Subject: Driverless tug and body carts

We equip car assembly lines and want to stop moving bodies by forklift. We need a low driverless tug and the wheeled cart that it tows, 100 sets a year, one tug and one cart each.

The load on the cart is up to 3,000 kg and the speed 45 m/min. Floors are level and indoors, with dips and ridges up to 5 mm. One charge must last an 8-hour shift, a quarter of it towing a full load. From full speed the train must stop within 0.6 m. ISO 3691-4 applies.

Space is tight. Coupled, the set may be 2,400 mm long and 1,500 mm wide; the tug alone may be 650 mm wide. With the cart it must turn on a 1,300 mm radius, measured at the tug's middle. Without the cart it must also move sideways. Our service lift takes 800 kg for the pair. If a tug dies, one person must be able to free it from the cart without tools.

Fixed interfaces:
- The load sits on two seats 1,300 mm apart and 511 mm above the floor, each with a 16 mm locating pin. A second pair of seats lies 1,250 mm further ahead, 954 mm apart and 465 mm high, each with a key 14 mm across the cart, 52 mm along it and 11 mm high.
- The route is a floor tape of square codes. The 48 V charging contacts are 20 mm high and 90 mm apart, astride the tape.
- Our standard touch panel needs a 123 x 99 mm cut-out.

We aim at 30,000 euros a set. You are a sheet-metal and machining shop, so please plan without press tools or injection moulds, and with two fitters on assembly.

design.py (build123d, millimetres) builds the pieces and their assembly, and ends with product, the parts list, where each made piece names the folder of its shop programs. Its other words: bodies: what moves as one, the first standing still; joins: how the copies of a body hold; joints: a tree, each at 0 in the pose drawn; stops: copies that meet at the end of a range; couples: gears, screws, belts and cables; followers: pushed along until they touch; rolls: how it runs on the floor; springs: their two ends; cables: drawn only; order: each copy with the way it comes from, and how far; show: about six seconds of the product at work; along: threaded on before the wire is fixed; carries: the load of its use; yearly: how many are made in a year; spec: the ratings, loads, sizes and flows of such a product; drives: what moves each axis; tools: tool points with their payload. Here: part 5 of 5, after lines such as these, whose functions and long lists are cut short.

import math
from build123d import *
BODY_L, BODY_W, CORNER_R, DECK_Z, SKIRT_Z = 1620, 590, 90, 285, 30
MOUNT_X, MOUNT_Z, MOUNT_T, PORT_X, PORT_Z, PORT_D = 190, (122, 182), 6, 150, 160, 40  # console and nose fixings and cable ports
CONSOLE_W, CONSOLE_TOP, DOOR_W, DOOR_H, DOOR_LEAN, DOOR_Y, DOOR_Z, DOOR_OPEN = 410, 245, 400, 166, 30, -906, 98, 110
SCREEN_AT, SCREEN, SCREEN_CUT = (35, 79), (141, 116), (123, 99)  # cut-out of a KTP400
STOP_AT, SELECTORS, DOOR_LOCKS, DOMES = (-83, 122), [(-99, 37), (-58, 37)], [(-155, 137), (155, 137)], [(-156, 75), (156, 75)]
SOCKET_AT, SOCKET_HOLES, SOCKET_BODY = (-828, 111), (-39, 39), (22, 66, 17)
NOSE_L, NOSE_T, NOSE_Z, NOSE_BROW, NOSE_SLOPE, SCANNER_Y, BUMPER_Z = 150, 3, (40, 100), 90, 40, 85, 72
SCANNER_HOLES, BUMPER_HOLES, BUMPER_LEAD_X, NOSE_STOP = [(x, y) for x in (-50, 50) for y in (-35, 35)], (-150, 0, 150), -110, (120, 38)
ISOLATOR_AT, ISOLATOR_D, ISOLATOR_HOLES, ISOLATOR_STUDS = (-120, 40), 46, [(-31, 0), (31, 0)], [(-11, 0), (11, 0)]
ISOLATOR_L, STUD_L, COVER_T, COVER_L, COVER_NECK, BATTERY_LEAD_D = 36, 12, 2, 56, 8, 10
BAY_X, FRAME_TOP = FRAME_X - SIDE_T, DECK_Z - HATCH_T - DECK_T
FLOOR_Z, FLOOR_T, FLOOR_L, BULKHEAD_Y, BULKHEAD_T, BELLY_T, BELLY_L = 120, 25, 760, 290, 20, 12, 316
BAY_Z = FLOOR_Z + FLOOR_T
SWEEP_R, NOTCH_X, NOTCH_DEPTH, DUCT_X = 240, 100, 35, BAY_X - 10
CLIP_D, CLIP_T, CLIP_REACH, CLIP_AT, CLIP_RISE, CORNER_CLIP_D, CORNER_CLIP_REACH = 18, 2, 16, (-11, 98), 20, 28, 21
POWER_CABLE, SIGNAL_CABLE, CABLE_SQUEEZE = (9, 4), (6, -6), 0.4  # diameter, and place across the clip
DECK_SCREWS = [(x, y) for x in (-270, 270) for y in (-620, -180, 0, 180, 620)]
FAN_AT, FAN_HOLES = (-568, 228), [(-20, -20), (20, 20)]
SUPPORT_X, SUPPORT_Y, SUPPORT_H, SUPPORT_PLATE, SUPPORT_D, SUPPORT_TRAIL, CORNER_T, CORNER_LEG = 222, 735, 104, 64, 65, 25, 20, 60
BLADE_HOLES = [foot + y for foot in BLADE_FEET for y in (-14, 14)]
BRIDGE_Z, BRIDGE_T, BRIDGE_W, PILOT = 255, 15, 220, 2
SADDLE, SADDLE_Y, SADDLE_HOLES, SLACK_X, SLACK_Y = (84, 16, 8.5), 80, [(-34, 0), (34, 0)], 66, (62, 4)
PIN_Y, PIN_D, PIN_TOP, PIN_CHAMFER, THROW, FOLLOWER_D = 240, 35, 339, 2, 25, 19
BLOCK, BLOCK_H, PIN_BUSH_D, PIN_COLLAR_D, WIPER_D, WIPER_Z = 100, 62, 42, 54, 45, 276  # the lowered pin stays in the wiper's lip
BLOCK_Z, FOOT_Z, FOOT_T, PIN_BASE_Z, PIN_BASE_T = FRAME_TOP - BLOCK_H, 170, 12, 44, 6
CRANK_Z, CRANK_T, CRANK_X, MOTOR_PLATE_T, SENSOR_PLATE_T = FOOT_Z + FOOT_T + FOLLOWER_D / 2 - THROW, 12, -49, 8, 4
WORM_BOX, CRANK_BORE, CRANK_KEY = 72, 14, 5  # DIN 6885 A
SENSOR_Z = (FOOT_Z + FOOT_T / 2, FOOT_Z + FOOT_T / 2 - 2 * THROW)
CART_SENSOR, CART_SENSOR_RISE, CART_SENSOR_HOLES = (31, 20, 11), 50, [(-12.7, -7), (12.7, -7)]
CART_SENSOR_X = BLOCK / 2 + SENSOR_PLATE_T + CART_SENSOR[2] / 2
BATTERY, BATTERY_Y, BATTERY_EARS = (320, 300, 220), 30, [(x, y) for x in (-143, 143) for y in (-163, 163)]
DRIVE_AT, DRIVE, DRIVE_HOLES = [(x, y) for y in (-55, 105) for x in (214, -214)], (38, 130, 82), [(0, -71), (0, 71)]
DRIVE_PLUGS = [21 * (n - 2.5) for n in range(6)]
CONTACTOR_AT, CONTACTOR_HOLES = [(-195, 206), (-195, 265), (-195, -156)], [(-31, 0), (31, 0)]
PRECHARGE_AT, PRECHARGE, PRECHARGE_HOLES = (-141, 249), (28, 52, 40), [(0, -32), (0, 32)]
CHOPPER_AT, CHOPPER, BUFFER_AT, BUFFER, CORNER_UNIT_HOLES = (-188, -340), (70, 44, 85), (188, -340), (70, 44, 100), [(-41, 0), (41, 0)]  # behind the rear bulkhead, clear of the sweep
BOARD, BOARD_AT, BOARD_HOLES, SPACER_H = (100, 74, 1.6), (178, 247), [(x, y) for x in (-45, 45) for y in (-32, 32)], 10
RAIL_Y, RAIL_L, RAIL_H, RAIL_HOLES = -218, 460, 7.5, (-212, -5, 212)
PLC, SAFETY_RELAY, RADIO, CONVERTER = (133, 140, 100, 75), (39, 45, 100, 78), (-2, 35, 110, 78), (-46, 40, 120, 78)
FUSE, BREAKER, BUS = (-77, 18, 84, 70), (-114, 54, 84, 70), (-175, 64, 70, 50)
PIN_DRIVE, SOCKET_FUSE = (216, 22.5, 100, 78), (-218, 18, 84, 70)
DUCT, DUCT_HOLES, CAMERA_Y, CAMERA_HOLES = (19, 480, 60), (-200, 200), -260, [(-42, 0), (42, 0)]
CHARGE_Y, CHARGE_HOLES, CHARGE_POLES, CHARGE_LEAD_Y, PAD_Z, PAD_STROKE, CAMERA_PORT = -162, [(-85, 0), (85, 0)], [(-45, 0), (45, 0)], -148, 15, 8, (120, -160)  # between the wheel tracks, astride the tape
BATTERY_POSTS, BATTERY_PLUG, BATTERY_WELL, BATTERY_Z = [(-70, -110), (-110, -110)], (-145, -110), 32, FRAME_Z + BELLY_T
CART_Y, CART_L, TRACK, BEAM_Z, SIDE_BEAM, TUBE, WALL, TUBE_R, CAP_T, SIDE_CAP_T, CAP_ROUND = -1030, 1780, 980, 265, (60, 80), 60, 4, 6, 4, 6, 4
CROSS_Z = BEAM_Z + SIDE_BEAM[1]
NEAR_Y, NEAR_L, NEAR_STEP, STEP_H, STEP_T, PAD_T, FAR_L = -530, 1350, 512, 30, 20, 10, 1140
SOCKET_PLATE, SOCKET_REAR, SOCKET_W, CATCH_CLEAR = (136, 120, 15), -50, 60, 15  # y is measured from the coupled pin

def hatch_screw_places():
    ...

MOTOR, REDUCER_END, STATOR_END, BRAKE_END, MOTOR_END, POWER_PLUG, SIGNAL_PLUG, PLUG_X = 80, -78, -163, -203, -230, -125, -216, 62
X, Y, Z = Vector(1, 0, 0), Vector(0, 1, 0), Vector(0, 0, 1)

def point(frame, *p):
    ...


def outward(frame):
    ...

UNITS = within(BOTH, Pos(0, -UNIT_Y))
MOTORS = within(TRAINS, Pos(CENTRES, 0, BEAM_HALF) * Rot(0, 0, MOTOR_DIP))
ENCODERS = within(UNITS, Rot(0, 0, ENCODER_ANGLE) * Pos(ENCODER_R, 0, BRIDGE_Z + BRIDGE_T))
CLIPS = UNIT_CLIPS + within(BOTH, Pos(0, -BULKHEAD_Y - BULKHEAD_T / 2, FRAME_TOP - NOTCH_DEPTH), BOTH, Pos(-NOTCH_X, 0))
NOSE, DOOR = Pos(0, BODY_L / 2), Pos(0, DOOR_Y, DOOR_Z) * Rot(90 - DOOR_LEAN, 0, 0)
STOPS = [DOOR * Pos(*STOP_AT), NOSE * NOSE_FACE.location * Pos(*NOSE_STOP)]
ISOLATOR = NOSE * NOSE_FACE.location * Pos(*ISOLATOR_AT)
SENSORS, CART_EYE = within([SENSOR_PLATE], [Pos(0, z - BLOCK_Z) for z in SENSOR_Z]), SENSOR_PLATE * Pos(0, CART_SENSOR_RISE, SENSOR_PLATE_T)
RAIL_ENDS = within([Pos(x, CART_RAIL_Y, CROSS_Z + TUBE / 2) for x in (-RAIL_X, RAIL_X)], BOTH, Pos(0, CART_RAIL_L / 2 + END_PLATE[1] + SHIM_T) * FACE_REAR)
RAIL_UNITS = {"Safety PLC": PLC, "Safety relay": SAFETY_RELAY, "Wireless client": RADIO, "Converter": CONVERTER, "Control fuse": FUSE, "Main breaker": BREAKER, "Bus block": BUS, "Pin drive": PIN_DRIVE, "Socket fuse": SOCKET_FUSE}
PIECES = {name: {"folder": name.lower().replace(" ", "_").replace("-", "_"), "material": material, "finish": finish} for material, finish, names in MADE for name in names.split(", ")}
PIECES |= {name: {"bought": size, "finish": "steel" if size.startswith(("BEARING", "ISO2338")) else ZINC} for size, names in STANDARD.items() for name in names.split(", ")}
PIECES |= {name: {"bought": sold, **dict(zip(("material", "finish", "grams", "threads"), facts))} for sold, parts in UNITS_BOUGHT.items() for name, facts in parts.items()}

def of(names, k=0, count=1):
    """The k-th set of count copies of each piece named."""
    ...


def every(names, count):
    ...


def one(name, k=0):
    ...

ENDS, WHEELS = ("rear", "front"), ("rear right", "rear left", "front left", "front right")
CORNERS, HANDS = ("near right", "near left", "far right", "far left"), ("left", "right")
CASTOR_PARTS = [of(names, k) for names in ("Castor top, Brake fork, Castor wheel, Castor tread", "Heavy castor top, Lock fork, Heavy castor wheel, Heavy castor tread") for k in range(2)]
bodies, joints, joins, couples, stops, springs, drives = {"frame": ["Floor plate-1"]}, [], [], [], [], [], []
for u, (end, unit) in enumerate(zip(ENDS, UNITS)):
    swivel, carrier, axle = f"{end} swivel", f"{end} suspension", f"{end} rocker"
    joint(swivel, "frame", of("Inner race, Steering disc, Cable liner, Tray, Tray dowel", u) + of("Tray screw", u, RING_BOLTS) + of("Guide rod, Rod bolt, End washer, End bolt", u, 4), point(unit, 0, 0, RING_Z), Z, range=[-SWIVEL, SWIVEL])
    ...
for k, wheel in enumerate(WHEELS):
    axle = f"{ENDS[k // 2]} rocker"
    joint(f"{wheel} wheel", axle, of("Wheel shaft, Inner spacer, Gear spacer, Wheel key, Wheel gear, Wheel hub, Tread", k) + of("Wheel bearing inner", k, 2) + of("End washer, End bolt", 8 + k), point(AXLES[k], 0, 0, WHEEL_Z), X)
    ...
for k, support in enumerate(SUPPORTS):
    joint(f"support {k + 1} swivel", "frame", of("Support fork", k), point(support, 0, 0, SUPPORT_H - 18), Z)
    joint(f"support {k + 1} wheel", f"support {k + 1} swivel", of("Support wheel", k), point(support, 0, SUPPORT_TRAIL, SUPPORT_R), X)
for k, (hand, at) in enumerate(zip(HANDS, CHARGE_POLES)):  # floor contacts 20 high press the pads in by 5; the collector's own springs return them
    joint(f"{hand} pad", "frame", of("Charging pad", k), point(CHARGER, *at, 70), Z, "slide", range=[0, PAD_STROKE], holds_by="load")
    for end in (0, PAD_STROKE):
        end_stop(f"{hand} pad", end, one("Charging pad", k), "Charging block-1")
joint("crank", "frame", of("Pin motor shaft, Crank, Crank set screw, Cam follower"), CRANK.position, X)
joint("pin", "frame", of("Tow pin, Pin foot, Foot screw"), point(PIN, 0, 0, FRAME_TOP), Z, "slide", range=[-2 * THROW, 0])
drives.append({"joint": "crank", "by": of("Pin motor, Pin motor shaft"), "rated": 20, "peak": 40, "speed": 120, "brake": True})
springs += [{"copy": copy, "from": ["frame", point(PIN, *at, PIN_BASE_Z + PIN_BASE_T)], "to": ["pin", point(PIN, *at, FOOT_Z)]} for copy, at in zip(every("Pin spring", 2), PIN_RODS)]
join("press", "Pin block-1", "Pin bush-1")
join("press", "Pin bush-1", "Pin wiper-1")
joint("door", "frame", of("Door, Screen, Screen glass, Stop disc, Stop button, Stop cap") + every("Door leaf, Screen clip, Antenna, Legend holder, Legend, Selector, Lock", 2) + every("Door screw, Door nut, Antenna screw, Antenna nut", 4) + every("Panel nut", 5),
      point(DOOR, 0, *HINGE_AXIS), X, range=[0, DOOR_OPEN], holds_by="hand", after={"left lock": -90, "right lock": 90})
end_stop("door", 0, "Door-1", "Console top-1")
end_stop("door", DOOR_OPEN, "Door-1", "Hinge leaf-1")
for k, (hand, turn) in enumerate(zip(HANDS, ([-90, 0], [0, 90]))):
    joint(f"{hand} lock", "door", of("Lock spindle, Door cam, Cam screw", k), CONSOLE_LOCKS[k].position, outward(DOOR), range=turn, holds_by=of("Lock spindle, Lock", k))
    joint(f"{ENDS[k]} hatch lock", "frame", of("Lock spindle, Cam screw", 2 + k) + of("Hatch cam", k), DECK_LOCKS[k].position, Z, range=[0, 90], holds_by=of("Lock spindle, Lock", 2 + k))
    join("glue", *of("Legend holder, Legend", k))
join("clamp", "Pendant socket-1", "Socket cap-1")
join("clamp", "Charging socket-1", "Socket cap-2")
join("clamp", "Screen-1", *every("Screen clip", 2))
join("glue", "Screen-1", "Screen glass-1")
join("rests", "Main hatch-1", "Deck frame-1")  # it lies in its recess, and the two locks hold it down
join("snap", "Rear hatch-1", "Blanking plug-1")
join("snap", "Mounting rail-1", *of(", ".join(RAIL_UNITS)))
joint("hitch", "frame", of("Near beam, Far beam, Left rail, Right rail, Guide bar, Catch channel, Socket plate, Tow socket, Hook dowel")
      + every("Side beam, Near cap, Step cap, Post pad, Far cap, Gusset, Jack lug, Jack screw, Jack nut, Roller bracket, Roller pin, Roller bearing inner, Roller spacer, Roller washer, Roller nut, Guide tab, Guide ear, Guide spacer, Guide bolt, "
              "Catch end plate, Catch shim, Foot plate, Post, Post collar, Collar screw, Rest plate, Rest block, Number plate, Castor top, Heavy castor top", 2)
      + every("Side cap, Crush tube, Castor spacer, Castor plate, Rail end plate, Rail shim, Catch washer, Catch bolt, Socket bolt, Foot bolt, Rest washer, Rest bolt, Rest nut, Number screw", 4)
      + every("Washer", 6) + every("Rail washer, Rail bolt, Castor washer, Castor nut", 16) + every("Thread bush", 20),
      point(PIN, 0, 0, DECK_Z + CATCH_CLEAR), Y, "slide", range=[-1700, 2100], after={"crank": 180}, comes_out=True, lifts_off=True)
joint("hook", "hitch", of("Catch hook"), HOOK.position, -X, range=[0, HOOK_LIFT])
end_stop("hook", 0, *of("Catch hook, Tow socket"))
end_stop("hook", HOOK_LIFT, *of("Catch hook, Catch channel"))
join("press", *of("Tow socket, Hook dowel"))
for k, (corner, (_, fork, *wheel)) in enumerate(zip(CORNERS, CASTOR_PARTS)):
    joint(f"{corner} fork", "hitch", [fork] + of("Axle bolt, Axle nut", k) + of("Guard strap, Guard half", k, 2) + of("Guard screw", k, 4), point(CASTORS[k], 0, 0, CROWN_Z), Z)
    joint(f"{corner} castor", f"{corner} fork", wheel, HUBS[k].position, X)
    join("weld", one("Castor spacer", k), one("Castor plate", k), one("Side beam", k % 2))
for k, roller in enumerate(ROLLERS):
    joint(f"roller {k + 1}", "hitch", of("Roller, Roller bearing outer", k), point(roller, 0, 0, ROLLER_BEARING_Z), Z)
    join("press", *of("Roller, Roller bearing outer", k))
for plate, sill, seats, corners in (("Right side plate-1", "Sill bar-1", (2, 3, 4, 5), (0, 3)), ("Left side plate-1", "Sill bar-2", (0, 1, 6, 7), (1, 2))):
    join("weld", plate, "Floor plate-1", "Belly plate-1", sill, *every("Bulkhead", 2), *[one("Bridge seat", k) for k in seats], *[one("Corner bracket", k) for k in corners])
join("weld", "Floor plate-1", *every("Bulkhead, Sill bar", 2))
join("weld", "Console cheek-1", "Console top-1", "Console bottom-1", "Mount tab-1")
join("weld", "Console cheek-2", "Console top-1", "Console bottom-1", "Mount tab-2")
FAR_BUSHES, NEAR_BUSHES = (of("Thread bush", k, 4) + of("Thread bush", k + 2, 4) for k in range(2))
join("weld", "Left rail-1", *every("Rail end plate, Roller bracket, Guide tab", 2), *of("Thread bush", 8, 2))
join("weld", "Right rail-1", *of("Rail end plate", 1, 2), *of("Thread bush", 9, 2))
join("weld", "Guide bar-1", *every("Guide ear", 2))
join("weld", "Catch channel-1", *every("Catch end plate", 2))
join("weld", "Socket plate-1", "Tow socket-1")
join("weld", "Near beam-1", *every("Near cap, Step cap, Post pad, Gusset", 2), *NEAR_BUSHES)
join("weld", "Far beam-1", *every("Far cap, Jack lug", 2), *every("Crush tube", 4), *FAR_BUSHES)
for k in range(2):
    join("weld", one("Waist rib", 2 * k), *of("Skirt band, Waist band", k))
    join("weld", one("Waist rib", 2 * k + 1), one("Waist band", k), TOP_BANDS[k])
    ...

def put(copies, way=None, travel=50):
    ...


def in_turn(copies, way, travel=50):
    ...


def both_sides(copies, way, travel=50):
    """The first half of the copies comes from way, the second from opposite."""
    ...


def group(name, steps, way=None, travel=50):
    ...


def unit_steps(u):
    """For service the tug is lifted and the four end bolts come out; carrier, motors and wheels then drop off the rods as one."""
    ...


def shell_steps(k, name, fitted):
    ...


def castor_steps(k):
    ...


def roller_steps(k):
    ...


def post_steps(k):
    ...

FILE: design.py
N, S, BROW = outward(DOOR), point(DOOR, 0, 1, 0) - DOOR.position, outward(STOPS[1])
frame = put(of("Floor plate")) + both_sides(of("Right side plate, Left side plate"), X) + put(every("Bulkhead", 2), Z, 150) + put(every("Sill bar", 2), -Z, 100) + put(of("Belly plate"), -Z) \
    + put(every("Bridge seat", 8), Z, 60) + both_sides(every("Corner bracket", 4), Y, 80)
pin_module = put(of("Pin block")) + in_turn(of("Pin bush, Pin wiper"), Z, 80) + put(every("Spring rod", 2), -Z) + put(every("Spring rod screw", 2), Z, 70) \
    + group("pin", put(of("Tow pin")) + in_turn(of("Pin foot, Foot screw"), -Z), -Z, 300) + put(every("Pin spring", 2), -Z, 140) + put(of("Spring bar"), -Z) + put(every("Bar screw", 2), -Z) \
    + group("pin drive", put(of("Pin motor, Pin motor shaft")) + put(of("Motor plate"), X) + put(every("Pin motor screw", 3), X) + in_turn(of("Crank, Cam follower"), X) + put(of("Crank set screw"), -Z, 130), -X, 60) \
    + put(every("Motor plate screw", 2), -X, 80) + put(of("Sensor plate"), X) + put(every("Sensor plate screw, Proximity switch", 2), X) + put(every("Sensor nut", 2) + of("Cart sensor"), X) + put(every("Cart sensor screw", 2), X)
main_hatch = put(of("Main hatch")) + put(of("Lock, Lock spindle", 2), Z) + put(of("Lock, Lock spindle", 3), Z) + put(of("Panel nut", 3, 2), -Z) + put(every("Hold-down plate", 4), Z) + put(every("Hold-down screw", 8), Z)
front_hatch = put(of("Front hatch")) + put(of("Hold-down plate", 2, 2), Z) + put(of("Hold-down screw", 2, 4), Z)
deck = put(of("Deck frame")) + put(of("Guide blade"), Z) + put(every("Blade screw", len(BLADE_HOLES)), Z) + group("main hatch", main_hatch, Z, 70) + put(every("Hatch cam", 2), -Z) + put(of("Cam screw", 1, 2), -Z)
door = put(of("Door")) + put(of("Screen, Screen glass"), N) + both_sides(every("Screen clip", 2), X, 12) + put(every("Antenna", 2) + of("Stop disc"), N) + put(every("Antenna screw", 4), N) + put(every("Antenna nut", 4), -N) + put(of("Stop button, Stop cap"), N, 70) \
    + [step for k in range(2) for step in put(of("Legend holder, Legend", k), N) + put(of("Selector", k), N, 70) + put(of("Lock, Lock spindle", k), N)] + put(every("Panel nut", 5), -N, 60)
console = put(of("Console cheek")) + put(of("Console top, Console bottom, Mount tab"), -X) + put([one("Mount tab", 1)], -X) + put(of("Console cheek", 1), -X) + both_sides(of("Pendant socket, Charging socket"), X) \
    + both_sides(every("Socket screw", 4), X) + both_sides(every("Socket nut", 4), -X) + both_sides(every("Socket cap", 2), X) \
    + [step for k in range(2) for step in put(of("Hinge leaf, Door leaf", k), N)] + put(every("Hinge screw", 4), -S) + put(every("Hinge nut", 4), S, 20) + group("door", door, N, 70) \
    + put(every("Door screw", 4), N) + put(every("Door nut", 4), -N, 20) + put(every("Door cam", 2), -N, 120) + put(every("Cam screw", 2), -N, 120)
nose = put(of("Nose cheek")) + put(of("Nose tray, Nose hood") + [one("Mount tab", 3)], -X) + put([one("Nose cheek", 1)], -X) + put([one("Mount tab", 2)], -Y) \
    + put(of("Bumper"), Y) + put(every("Bumper screw", 3), Y, 60) + put(every("Bumper nut", 3), -Y) + put(of("Scanner, Scanner head"), -Y, 180) + put(every("Scanner screw", 4), -Z) \
    + put(of("Stop button, Stop cap", 1), BROW, 70) + put([one("Panel nut", 5)], -BROW, 50) + put(of("Isolator, Isolator knob"), BROW, 70) + put(of("Isolator cover"), -BROW, 50) + put(every("Isolator screw", 2), BROW) + put(every("Isolator nut", 2), -BROW, 50)
far_beam = put(of("Far beam")) + put(every("Crush tube", 4), Z, 70) + put(FAR_BUSHES, -Y)
cart_frame = put(of("Near beam")) + put(NEAR_BUSHES, Y) + put(every("Post pad", 2), Z) + both_sides(every("Near cap", 2), X) + put(every("Step cap", 2), Z) + put(every("Side beam", 2), -Z) + put(every("Gusset", 2), -Z, 90) + group("far beam", far_beam, Z) \
    + both_sides(every("Far cap", 2), X) + put(["Side cap-1", "Side cap-4"], Y) + put(["Side cap-2", "Side cap-3"], -Y) + put(every("Jack lug", 2), Z, 60) + put(every("Castor spacer", 4), -Z) + put(every("Castor plate", 4), -Z)
left_rail = put(of("Left rail")) + put(of("Thread bush", 8, 2), X) + both_sides(every("Rail end plate", 2), Y) + put(every("Roller bracket, Guide tab", 2), -Z)
right_rail = put(of("Right rail")) + put(of("Thread bush", 9, 2), -X) + both_sides(of("Rail end plate", 1, 2), Y)
socket = group("jaw", put(of("Socket plate")) + put(of("Tow socket"), -Z)) + put(of("Catch hook"), Z) + put(of("Hook dowel"), X, 100)
catch = put(of("Catch channel")) + both_sides(every("Catch end plate", 2), -X) + group("socket", socket, -Z, 70) + put(every("Socket bolt", 4), Z, 70)
cart = group("cart frame", cart_frame) + group("left rail", left_rail, Z, 90) + group("right rail", right_rail, Z, 90) + put(every("Rail shim", 4), Z, 70) \
    + [step for k in range(4) for name in ("Rail washer", "Rail bolt") for step in put(of(name, k, 4), outward(RAIL_ENDS[k]), 30)] + put(every("Jack nut", 2), -Y) + both_sides(every("Jack screw", 2), -X, 70) \
    + group("catch", catch, Z, 130) + put(every("Catch shim", 2), Z, 70) + both_sides(every("Catch washer", 4), X, 30) + both_sides(every("Catch bolt", 4), X, 30) \
    + group("guide bar", put(of("Guide bar")) + put(every("Guide ear", 2), X), -Z, 110) + [step for k in range(2) for step in group(f"guide roller {k + 1}", roller_steps(k), -Z, 140) + group(f"post {k + 1}", post_steps(k), Z)] \
    + put(every("Roller washer, Guide spacer", 2), Z, 80) + put(every("Washer", 6), Z, 80) + put(every("Roller nut, Guide bolt", 2) + every("Foot bolt", 4), Z, 90) + put(every("Rest plate", 2), Z) + put(every("Rest block", 2), Z) \
    + put(every("Rest washer", 4), Z) + put(every("Rest bolt", 4), Z, 160) + put(every("Rest nut", 4), -Z, 30) + both_sides(every("Number plate", 2), X) + both_sides(every("Number screw", 4), X) \
    + [step for k in range(4) for step in both_sides(of("Castor washer", k, 4), -X, 30) + group(f"{CORNERS[k]} castor unit", castor_steps(k), -Z)] + put(every("Castor nut", 16), Z, 30)
order = group("frame weldment", frame) + [step for k in range(4) for step in put(of("Support plate, Support fork, Support wheel", k), -Z, 130)] + put(every("Support screw", 16), -Z, 130) \
    + put(of("Clip spacer", 1, 4), Z) + put(every("Corner clip", 4), Z) + put(of("Clip screw", 2, 4), Z) + both_sides(every("Cable guard", 4), X) + both_sides(every("Cable guard screw", 8), X) \
    + put(of("Code camera"), -Z, 130) + put(of("Charging block") + every("Charging pad", 2), -Z, 130) + put(every("Camera screw, Charging screw", 2), -Z, 130) + both_sides(of("Fan, Sounder"), -X) + put(of("Fan guard"), -X) + both_sides(every("Fan screw", 4), -X) \
    + group("pin module", pin_module, Z, 260) + put(every("Block bolt", 4), Y) + group("rear drive unit", unit_steps(0), Z, 300) + group("front drive unit", unit_steps(1), Z, 300) + put(every("Bridge screw", 8), Z) \
    + put(every("Servo drive, Board spacer", 4) + every("Contactor", 3) + every("Cable duct", 2) + of("Precharge module, Brake chopper, Buffer battery, Mounting rail"), Z, 150) + put(every("Bay screw", 27) + of("Interface board"), Z, 150) + put(every("Board screw", 4) + of(", ".join(RAIL_UNITS)), Z, 150) \
    + put(of("Battery"), Z, 260) + put(every("Battery screw", 4), Z, 150) + put(of("Cable clip", 1, 4), Z) + put(of("Clip screw", 1, 4), Z) + put(every("Cable saddle", 2), Z) + put(every("Saddle screw", 4), Z) \
    + group("deck", deck, Z, 100) + put(every("Deck screw", len(DECK_SCREWS)), Z) \
    + group("rear shell", shell_steps(0, "console", console), -Y, 300) + group("front shell", shell_steps(1, "nose", nose), Y, 300) \
    + put(["Shell shim-1", "Shell shim-4"], Y, 120) + put(["Shell shim-2", "Shell shim-3"], -Y, 120) + both_sides(every("Shell screw", 8), X) \
    + both_sides(of("Right side panel, Left side panel"), X, 60) + both_sides(every("Panel screw", 8), X) + put(of("Rear hatch, Middle hatch"), Z) + group("front hatch", front_hatch, Z) \
    + put(every("Hatch screw", len(hatch_screw_places())) + of("Blanking plug"), Z) + group("cart", cart, Z, 400)


# ======== Cables
def cable(d, colour, *corners):
    """Straight runs between corners, which are rounded to a little over three diameters. A corner is a point of the frame, or (body, point)."""
    owners, line = zip(*[(c[0], Vector(c[1])) if isinstance(c, tuple) and isinstance(c[0], str) else ("frame", Vector(c)) for c in corners])
    ways = [(b - a).normalized() for a, b in zip(line, line[1:])]
    through = [[owners[0], line[0], ways[0]]]
    for owner, corner, before, after in zip(owners[1:], line[1:], ways, ways[1:]):
        lead = 3.1 * d * math.tan(math.radians(before.get_angle(after)) / 2)
        through += [[owner, corner - before * lead, before], [owner, corner + after * lead, after]][:1 + (lead > 0.01)]
    return {"d": d, "finish": f"{colour} rubber", "through": through + [[owners[-1], line[-1], ways[-1]]]}


def rise(spot, z):
    """From a terminal straight up to the height z."""
    return [spot, (spot[0], spot[1], z)]


def drop(spot, z):
    return rise(spot, z)[::-1]


def arch(d, colour, start, end, z, *via):
    return cable(d, colour, *rise(start, z), *[(x, y, z) for x, y in via], *drop(end, z))


def terminal(unit, dx, side):
    """On the rear (-1) or front (1) strip of a rail unit."""
    return unit[0] + dx, RAIL_Y + side * (unit[2] / 2 - 9), BAY_Z + RAIL_H + unit[3]


def drive_plug(k, n, dx=0, dy=0):
    """From the rear: supply, motor, encoder, bus in, bus out, safety and brake release."""
    return DRIVE_AT[k][0] + dx, DRIVE_AT[k][1] + DRIVE_PLUGS[n] + dy, BAY_Z + DRIVE[2]


def stud(k, dx, dy=0, z=62):
    return CONTACTOR_AT[k][0] + dx, CONTACTOR_AT[k][1] + dy, BAY_Z + z


def precharge_pin(dy):
    return PRECHARGE_AT[0], PRECHARGE_AT[1] + dy, BAY_Z + PRECHARGE[2]


def buffer_pin(dx):
    return BUFFER_AT[0] + dx, BUFFER_AT[1], BAY_Z + BUFFER[2]


def pole(k):
    return CHARGE_POLES[k][0], CHARGE_LEAD_Y, FLOOR_Z


def board_pad(x, y):
    return BOARD_AT[0] + x, BOARD_AT[1] + y, BAY_Z + SPACER_H + BOARD[2]


def post(k, dx, dy):
    return BATTERY_POSTS[k][0] + dx, BATTERY_Y + BATTERY_POSTS[k][1] + dy, POWER_Z


def on_door(x, s, n):
    return "door", point(DOOR, x, s, n)


POWER_Z, SIGNAL_Z, TOP_Z, BRIDGE_LANE, REAR_LANE, FRONT_LANE = 258, 251, 266, BRIDGE_Z + BRIDGE_T + 6, -152, 185  # the lanes keep clear of the battery, so that it lifts out
SECOND_LANE = 5.5
LOOP_Z, NOTCH_Z = (clip.position.Z + CLIP_T + CLIP_D / 2 for clip in (CLIPS[0], CLIPS[-1]))
BOARD_PLUGS = {"supply": (-31, -28), "control": (7, -28), "fan": (-14, 28), "sounder": (1, 28), "up": (16, 28), "down": (31, 28)}


def motor_cable(k, signal):
    """From the motor's plug through the clip on the carrier, round a slack loop, up the liner, over the guide, under the saddle and through the clip in the bulkhead to its drive.
    The 290 mm or more between carrier and saddle take the swivel's twist, 310 degrees a metre of the 360 allowed, and the loop takes the suspension's stroke."""
    end, unit, side, (d, across) = ENDS[k // 2], UNITS[k // 2], 1 - 2 * (k % 2), SIGNAL_CABLE if signal else POWER_CABLE
    x, fan_out, wider, lane = side * (CLIP_AT[0] + across), side * (across - NOTCH_X), POWER_CABLE[1] - across, BRIDGE_Z + BRIDGE_T + d / 2
    if signal:
        start, turn = point(MOTORS[k], PLUG_X, 0, SIGNAL_PLUG), point(MOTORS[k], PLUG_X + 41, 0, SIGNAL_PLUG)
        low = [start, turn, Vector(point(unit, x, 0, 0).X, turn.Y, turn.Z)]
    else:
        low = [point(MOTORS[k], PLUG_X - 10, 14, POWER_PLUG)]
    out, near, far = -side * (SLACK_X + wider), side * (SLACK_Y[0] + wider), side * (SLACK_Y[1] - wider)
    loop = [(f"{end} suspension", p) for p in ((low[-1].X, low[-1].Y, LOOP_Z), point(unit, x, near, LOOP_Z), point(unit, out, near, LOOP_Z))] + [(f"{end} swivel", point(unit, at, far, LOOP_Z)) for at in (out, x)]
    over = [point(unit, *p) for p in ((x, far, 247), (x, 48 - wider / 2, lane), (x, 122, lane), (fan_out, 212, NOTCH_Z), (fan_out, 282, NOTCH_Z), (-side * 185, 340 - 6 * signal, POWER_Z))]
    return cable(d, "green" if signal else "orange", *[(f"{end} rocker", p) for p in low], *loop, *over, *drop(drive_plug((1, 0, 2, 3)[k], 2 if signal else 1), POWER_Z))


def board_run(colour, start, plug, z):
    """From a rail unit through the right duct, at height z, to the interface board."""
    x = DUCT_X - 4
    return cable(5, colour, *rise(start, SIGNAL_Z), (x, -140, SIGNAL_Z), (x, -140, z), (x, 190, z), (x, 190, SIGNAL_Z), *drop(board_pad(*BOARD_PLUGS[plug]), SIGNAL_Z))


def along_wall(side, y, z, way, aside=0):
    """Along the right (1) or left (-1) wall at height z, through duct, guard and corner clip to the port in the front (1) or rear (-1) shell. aside: how much nearer the wall."""
    turn = SUPPORT_X + SUPPORT_Y - CORNER_CLIP_REACH * math.sqrt(2) - DUCT_X
    return [(side * (DUCT_X + aside), y, z), (side * (DUCT_X + aside), way * turn, z), (side * (PORT_X + aside), way * (turn + DUCT_X - PORT_X), z)]


def wall_run(start, side, y, z, way):
    """From a rail unit to the wall at y, and along it."""
    return [*rise(start, SIGNAL_Z), (side * DUCT_X, y, SIGNAL_Z), *along_wall(side, y, z, way)]

def isolator_lead(k, y, z, start):
    """Between a terminal in the bay and a stud of the isolator, through its neck in the cover."""
    stud_axis = [point(ISOLATOR, *ISOLATOR_STUDS[k], -depth) for depth in (COVER_L + COVER_NECK + 17, ISOLATOR_L + STUD_L)]
    return cable(BATTERY_LEAD_D, "red", *rise(start, POWER_Z), (-DUCT_X, y, POWER_Z), *along_wall(-1, y, z, 1), (-PORT_X, BODY_L / 2 + 5, z), *stud_axis)


def socket_lead(colour, start, y, z, pole_z):
    """From the bay to a pole of the charging socket."""
    return cable(5, colour, *start, (-DUCT_X - SECOND_LANE, y, TOP_Z), *along_wall(-1, y, z, -1, SECOND_LANE), *[(-PORT_X - SECOND_LANE, SOCKET_AT[0], at) for at in (z, pole_z)], (10 - CONSOLE_W / 2, SOCKET_AT[0], pole_z))


def release_lead(start, y, z, n):
    """From the bay along the right wall to the brake release selector."""
    x, s = SELECTORS[1]
    return cable(4, "white", *start, (DUCT_X + SECOND_LANE, y, TOP_Z), *along_wall(1, y, z, -1, SECOND_LANE), (PORT_X + SECOND_LANE, -826, z), point(DOOR, 20, 13, n - 38), on_door(x, 11, n), on_door(x, s - 10.5, n))


def scanner_lead(colour, start, y, z, inlet_z):
    return cable(6, colour, *wall_run(start, 1, y, z, 1), (PORT_X, 830, z), (PORT_X, 830, inlet_z), (PORT_X - 40, 870, inlet_z), (65, 870, inlet_z))


def door_run(side, z, x, n, *end):
    """From a port down to the hinge line and along it, so that the open door only twists the cable; then up the door at x."""
    return [(side * PORT_X, -826, z), point(DOOR, side * 20, 13, n - 38), on_door(x, 11, n), *[on_door(*p) for p in end]]


# Rails:
#   48 V: battery (100 Ah, 200 A peak) - 125 A breaker - isolator on the nose, under its cover - contactors 1 and 2 in series - fused bus block; 25 mm2.
#     From the block: four servo drives (25 A, 70 A peak each) and the brake chopper (47 A for a second), 6 mm2 each, and the pin drive (5 A).
#     Braking feeds the battery. If that is full or cut off, the chopper takes the train's 1,050 J, 2.1 kW at the start of the ramp.
#     Precharge: the safety relay closes contactor 1 and enables the precharge module, which bridges contactor 2 with 10 ohm (5 A). Only the module feeds contactor 2's coil,
#     once under 2 V are left across it, after about 0.4 s; that leaves 50 A of inrush.
#   24 V, 10 A, of which 4.3 are used: from the converter, behind the isolator and its own 10 A fuse, to PLC, safety relay, wireless client, interface board and the buffer battery's charger,
#     and through them to coils, brakes, the drives' logic, screen, scanner, camera and sensors. No motor but the fan's hangs on it.
#   Charging, 100 A: floor collector - contactor 3 - isolator - breaker - battery. The pads are dead until the PLC closes contactor 3 at the station; its mirror contact and the battery's CAN line then block travel.
#   Recovery charging, 25 A: charging socket on the console - 32 A fuse - isolator - breaker - battery, past every contactor. A portable charger there also runs the converter and wakes a tripped battery.
#   Brake release, 24 V, 2 A for 40 minutes: buffer battery - selector 2 - the drives' forced-release inputs (white cables). It needs neither main battery nor PLC nor safety relay.
#     The selector's NC contacts lie in the stop buttons' channels, so a tug with freed brakes can't drive.
# Each wheel motor and its 24 V brake: the drive's motor and brake outputs, orange cable. Its encoder: the drive's feedback input, green cable. Both are rated for 360 degrees of twist a metre.
# Drives, steering encoders and battery: the PLC's CAN bus. Pin motor: the pin drive, which the PLC starts. Fan and sounder: the interface board's two switches. Pin switches: the board, then PLC inputs.
# Cart sensor: a PLC input; the tug counts as coupled once the pin is up and the catch stays in sight through a short pull back. Selector 1: mode, to the PLC, and a sprung reset position, to the safety relay.
# While the pin is up or the cart sensor sees the catch, the PLC keeps the pull under 2 kN and stops the drives if a steering encoder reads more than TOW_SWIVEL: the tug moves sideways only without the cart.
# Protective stop: the scanner's two outputs go to fail-safe inputs of the PLC. It ramps the drives down in 1 s (0.38 m), then drops its fail-safe outputs, which feed safe torque off and the brakes
#   through the relay's delayed contacts. The contactors stay in, and travel resumes 2 s after the field clears. The PLC also picks the field (towing, empty, entering the cart) and slows on the warning field.
#   Backward and sideways the tug only creeps, at 0.3 m/s at most, with the sounder on.
# Emergency stop: both stop buttons and the bumper lie in the safety relay's two channels. Its instant contacts start the drives' quick stop, halt the pin drive and tell the PLC.
#   Its delayed contacts open 1.2 s later, when the train stands: safe torque off and brakes (yellow cables), contactor 1, and the precharge module with contactor 2. Only the reset restarts it.
cables = [
    cable(10, "red", post(0, 0, -10), *drop(terminal(BREAKER, 14, -1), POWER_Z)),
    isolator_lead(0, -205, PORT_Z + 4, terminal(BREAKER, -14, 1)),
    isolator_lead(1, 254, PORT_Z - 6, stud(0, 12, 4)),
    cable(10, "black", post(1, -5, -8.5), *drop(terminal(BUS, 22, 1), POWER_Z)),
    arch(10, "red", stud(0, 12, -4), stud(2, -10, 3), POWER_Z, (-178, -60)),
    arch(10, "red", stud(0, -10), stud(1, 10), 240),
    arch(10, "red", stud(1, -10), terminal(BUS, 0, 1), 246, (-175, 150)),
    *[arch(9, "red", terminal(BUS, dx, -1), drive_plug(k, 0), POWER_Z + 2, *via) for k, dx, via in ((0, 24, [(150, REAR_LANE)]), (1, -24, []), (2, 8, [(196, REAR_LANE)]), (3, -8, []))],
    *[arch(4, "red", stud(1, dx, 5), precharge_pin(dy), 226) for dx, dy in ((10, 0), (-10, 18))],
    arch(3, "yellow", precharge_pin(9), stud(1, 0, -16, 54), 216),
    arch(9, "red", terminal(BUS, 0, -1), (*CHOPPER_AT, BAY_Z + CHOPPER[2]), TOP_Z - 2, (-122, -272), (-122, -328)),
    socket_lead("red", rise(terminal(SOCKET_FUSE, 6, -1), TOP_Z), -278, PORT_Z - 5, SOCKET_AT[1] - 12),
    socket_lead("black", rise(terminal(BUS, -16, -1), TOP_Z), -285, PORT_Z + 3, SOCKET_AT[1] + 12),
    arch(5, "red", stud(2, -12, -2), terminal(SOCKET_FUSE, -6, 1), 241),
    arch(10, "red", pole(0), stud(2, 10), 241),
    arch(10, "black", pole(1), terminal(BUS, 11, 1), 243),
    arch(4, "grey", terminal(PLC, -18, 1), stud(2, 0, -16, 54), POWER_Z + 8),
    arch(4, "violet", (BATTERY_PLUG[0], BATTERY_Y + BATTERY_PLUG[1], BATTERY_Z + BATTERY[2] - BATTERY_WELL + 5), terminal(PLC, -6, 1), POWER_Z + 10, (BATTERY_PLUG[0], -135), (100, -135)),
    *[motor_cable(k, signal) for k in range(4) for signal in (False, True)],
    *[cable(5, "violet", point(ENCODERS[u], 9, 0, 7), point(ENCODERS[u], 24, 0, 7), *[point(UNITS[u], *p) for p in ((92, 122, BRIDGE_LANE), (126, 215, SIGNAL_Z))], *via, *drop(end, SIGNAL_Z))
      for u, (via, end) in enumerate((([], terminal(PLC, 0, -1)), ([(-126, 270, SIGNAL_Z)], drive_plug(3, 4))))],
    arch(4, "red", terminal(SOCKET_FUSE, 4, 1), terminal(FUSE, 0, 1), 238, (-180, -176), (-110, -172)),
    arch(4, "red", terminal(FUSE, 0, -1), terminal(CONVERTER, 8, -1), SIGNAL_Z),
    arch(4, "black", terminal(BUS, -22, 1), terminal(CONVERTER, -8, -1), SIGNAL_Z - 5),
    arch(5, "blue", terminal(CONVERTER, 0, 1), terminal(PLC, -66, 1), SIGNAL_Z),
    arch(4, "blue", terminal(CONVERTER, 12, 1), terminal(RADIO, 8, 1), SIGNAL_Z),
    arch(4, "blue", terminal(CONVERTER, -12, 1), terminal(SAFETY_RELAY, 0, -1), SIGNAL_Z),
    arch(5, "green", terminal(RADIO, 0, -1), terminal(PLC, -66, -1), SIGNAL_Z + 6),
    arch(4, "grey", terminal(SAFETY_RELAY, 0, 1), terminal(PLC, -54, 1), SIGNAL_Z),
    arch(4, "yellow", terminal(PLC, -54, -1), terminal(SAFETY_RELAY, 7, -1), SIGNAL_Z),
    arch(4, "yellow", terminal(SAFETY_RELAY, -7, 1), stud(0, 0, -16, 54), SIGNAL_Z, (-20, REAR_LANE), (-166, REAR_LANE), (-166, 120)),
    arch(4, "yellow", terminal(SAFETY_RELAY, 7, 1), precharge_pin(-18), SIGNAL_Z - 4, (-20, REAR_LANE), (-166, REAR_LANE), (-166, FRONT_LANE + 5)),
    arch(4, "blue", terminal(CONVERTER, 16, -1), buffer_pin(-24), TOP_Z, (72, -272), (72, -325)),
    release_lead([*rise(buffer_pin(-8), TOP_Z), (122, -320, TOP_Z), (122, -282, TOP_Z)], -282, PORT_Z - 4, -36),
    release_lead([*rise(drive_plug(0, 5, 4, -6), TOP_Z), (DUCT_X + SECOND_LANE, -60, TOP_Z)], -274, PORT_Z + 4, -24),
    arch(4, "white", drive_plug(0, 5, -4, -6), drive_plug(1, 5, 4, -6), TOP_Z + 4, (172, -130), (-172, -130)),
    *[arch(4, "white", drive_plug(k, 5, 0, 6), drive_plug(k + 2, 5, 0, -6), SIGNAL_Z - 6) for k in range(2)],
    arch(5, "violet", terminal(PLC, 66, 1), drive_plug(0, 3), SIGNAL_Z),
    arch(5, "violet", drive_plug(0, 4), drive_plug(2, 3), SIGNAL_Z),
    arch(5, "violet", terminal(PLC, -30, 1), drive_plug(1, 3), SIGNAL_Z + 5, (40, REAR_LANE), (-190, REAR_LANE)),
    arch(5, "violet", drive_plug(1, 4), drive_plug(3, 3), SIGNAL_Z),
    arch(5, "yellow", terminal(SAFETY_RELAY, 13, 1), drive_plug(0, 5, -4), POWER_Z + 8, (180, REAR_LANE), (180, -30)),
    arch(5, "yellow", terminal(SAFETY_RELAY, -19, 1), drive_plug(1, 5, 4), POWER_Z + 8, (-20, -142), (-180, -142), (-180, -30)),
    *[arch(5, "yellow", drive_plug(k, 5, 4 * side), drive_plug(k + 2, 5), POWER_Z + 8) for k, side in enumerate((1, -1))],
    arch(5, "red", terminal(BUS, 16, -1), terminal(PIN_DRIVE, -6, -1), TOP_Z + 3),
    arch(4, "yellow", terminal(SAFETY_RELAY, 19, 1), terminal(PIN_DRIVE, 0, 1), TOP_Z - 6),
    arch(4, "grey", terminal(PLC, 47, 1), terminal(PIN_DRIVE, -7, 1), SIGNAL_Z - 6),
    board_run("blue", terminal(CONVERTER, 6, 1), "supply", 180),
    board_run("grey", terminal(PLC, 40, 1), "control", 196),
    arch(5, "black", (-88, PIN_Y, CRANK_Z + WORM_BOX / 2), terminal(PIN_DRIVE, 7, 1), SIGNAL_Z, (-88, FRONT_LANE), (166, FRONT_LANE), (166, -135)),
    *[cable(3, "grey", (BLOCK / 2 + 36, PIN_Y, z), (97, PIN_Y, z), (97, PIN_Y, lane), *drop(board_pad(*BOARD_PLUGS[name]), lane)) for name, z, lane in zip(("up", "down"), SENSOR_Z, (200, 206))],
    cable(4, "grey", point(CART_EYE, -CART_SENSOR[0] / 2, 0, CART_SENSOR[2] / 2), *[(x, y, BLOCK_Z + CART_SENSOR_RISE) for x, y in ((CART_SENSOR_X, FRONT_LANE + 10), (172, FRONT_LANE + 10), (172, REAR_LANE))],
          *drop(terminal(PLC, 31, 1), BLOCK_Z + CART_SENSOR_RISE)),
    *[cable(3, "black", *[(side * (BAY_X - 6), y, z) for y, z in ((FAN_AT[0] - 25, 215), (-672, 215), (-672, 181), (225, 181), (225, 244))], *[(x, y, 244) for x, y in via], *drop(board_pad(*BOARD_PLUGS[name]), 244))
      for name, side, via in (("fan", 1, []), ("sounder", -1, [(-120, 225), (-80, FRONT_LANE), (80, FRONT_LANE)]))],
    cable(6, "green", (35, CAMERA_Y, FLOOR_Z - 25), (CAMERA_PORT[0], CAMERA_Y, FLOOR_Z - 25), (*CAMERA_PORT, FLOOR_Z - 25), (*CAMERA_PORT, SIGNAL_Z), *drop(terminal(PLC, 22, 1), SIGNAL_Z)),
    cable(6, "green", *wall_run(terminal(PLC, 50, -1), 1, -259, PORT_Z, -1), *door_run(1, PORT_Z, 120, -22, (120, 60, -22), (SCREEN_AT[0] + SCREEN_CUT[0] / 2 - 0.5, 60, -22))),
    cable(6, "grey", *wall_run(terminal(PLC, 64, -1), 1, -250, PORT_Z + 9, -1), (PORT_X + 6, SOCKET_AT[0], PORT_Z + 9), (PORT_X + 6, *SOCKET_AT), (CONSOLE_W / 2 - 10, *SOCKET_AT)),
    *[cable(4, "black", *wall_run(terminal(RADIO, 10 * side, -1), side, -267, PORT_Z - 8, -1), *door_run(side, PORT_Z - 8, dome[0], -30, (*dome, -30), (*dome, -14))) for side, dome in zip((-1, 1), DOMES)],
    cable(5, "yellow", *wall_run(terminal(SAFETY_RELAY, -7, -1), -1, -259, PORT_Z + 9, -1), *door_run(-1, PORT_Z + 9, -132, -16, (-132, STOP_AT[1], -32), (STOP_AT[0] - 10.5, STOP_AT[1], -32))),
    cable(3, "grey", *wall_run(terminal(PLC, -40, -1), -1, -250, PORT_Z, -1), *door_run(-1, PORT_Z, -124, -23, (-124, SELECTORS[0][1], -32), (SELECTORS[0][0] - 10.5, SELECTORS[0][1], -32))),
    cable(3, "grey", on_door(SELECTORS[0][0] + 10.5, SELECTORS[0][1], -32), on_door(SELECTORS[1][0] - 10.5, SELECTORS[1][1], -32)),
    *[cable(3, "yellow", on_door(x, s + 10.5, -32), on_door(x, 70, -32), on_door(STOP_AT[0] + dx, 95, -32), on_door(STOP_AT[0] + dx, STOP_AT[1] - 10, -32)) for (x, s), dx in zip(SELECTORS, (-3, 3))],
    scanner_lead("yellow", terminal(PLC, 12, -1), -200, PORT_Z, 80),
    scanner_lead("grey", terminal(PLC, 54, 1), -215, PORT_Z - 8, 65),
    cable(5, "yellow", *wall_run(terminal(SAFETY_RELAY, 15, -1), 1, -228, PORT_Z + 8, 1), (PORT_X, BODY_L / 2 + 10, PORT_Z + 8), point(STOPS[1], 40, 0, -32), point(STOPS[1], 10.5, 0, -32)),
    cable(5, "yellow", *wall_run(terminal(SAFETY_RELAY, -13, 1), -1, -178, PORT_Z + 11, 1), (-PORT_X, 835, PORT_Z + 11), (-PORT_X - 25, 835, BUMPER_Z), (BUMPER_LEAD_X, 900, BUMPER_Z), (BUMPER_LEAD_X, BODY_L / 2 + NOSE_L, BUMPER_Z)),
]

PAYLOAD_KG = 3000  # each far castor then carries 1,060 kg of its 1,400, each near one 620 kg at most of its 1,000
product = {
    "name": "Under-ride towing AGV with car-body cart",
    "yearly": 100,
    "pieces": PIECES,
    "bodies": bodies,
    "joins": joins,
    "joints": joints,
    "stops": stops,
    "couples": couples,
    "followers": [{"joint": "pin", "between": of("Pin foot, Cam follower"), "toward": 1}, {"joint": "hook", "between": of("Catch hook, Tow pin"), "toward": -1}],
    "springs": springs,
    "drives": drives,
    "tools": [{"on": "Near beam-1", "at": [0, NEAR_Y, CROSS_Z + TUBE], "payload_kg": PAYLOAD_KG}],
    "rolls": {"along": Y, "wheels": [[f"{wheel} wheel", one("Tread", k)] for k, wheel in enumerate(WHEELS)] + [[f"support {k + 1} wheel", one("Support wheel", k)] for k in range(4)]
              + [[f"{corner} castor", parts[-1]] for corner, parts in zip(CORNERS, CASTOR_PARTS)]},
    "cables": cables,
    "order": order,
    "carries": [{"on": every("Post collar, Rest block", 2), "newtons": PAYLOAD_KG * 9.81}],
    # Towing asks 2 kN. The 3,200 N on the pin are its strength load: the most that the wheels put down, on a floor of friction 0.7
    "spec": {"grams": 655000, "volts": 48, "run_hours": 8, "loads": [{"on": "Tow pin-1", "newtons": 3200, "way": [0, -1, 0], "at": [0, PIN_Y, DECK_Z + 2 * CATCH_CLEAR]}]},
    "show": [
        {"move": {"roll": 500}, "seconds": 1.2},
        {"move": {"crank": 180}, "seconds": 1.5},
        {"move": {"roll": 950, "hitch": -450}, "seconds": 1},
        {"move": {"rear swivel": 50, "front swivel": -50}, "seconds": 0.7},
        {"move": {"rear swivel": 0, "front swivel": 0}, "seconds": 0.5},
        {"move": {"roll": 410, "hitch": 90}, "seconds": 1.2},
        {"move": {"crank": 360}, "seconds": 1.5},
        {"move": {"roll": 500, "hitch": 0}, "seconds": 1},
        {"move": {"roll": 800}, "seconds": 0.8},
    ],
}
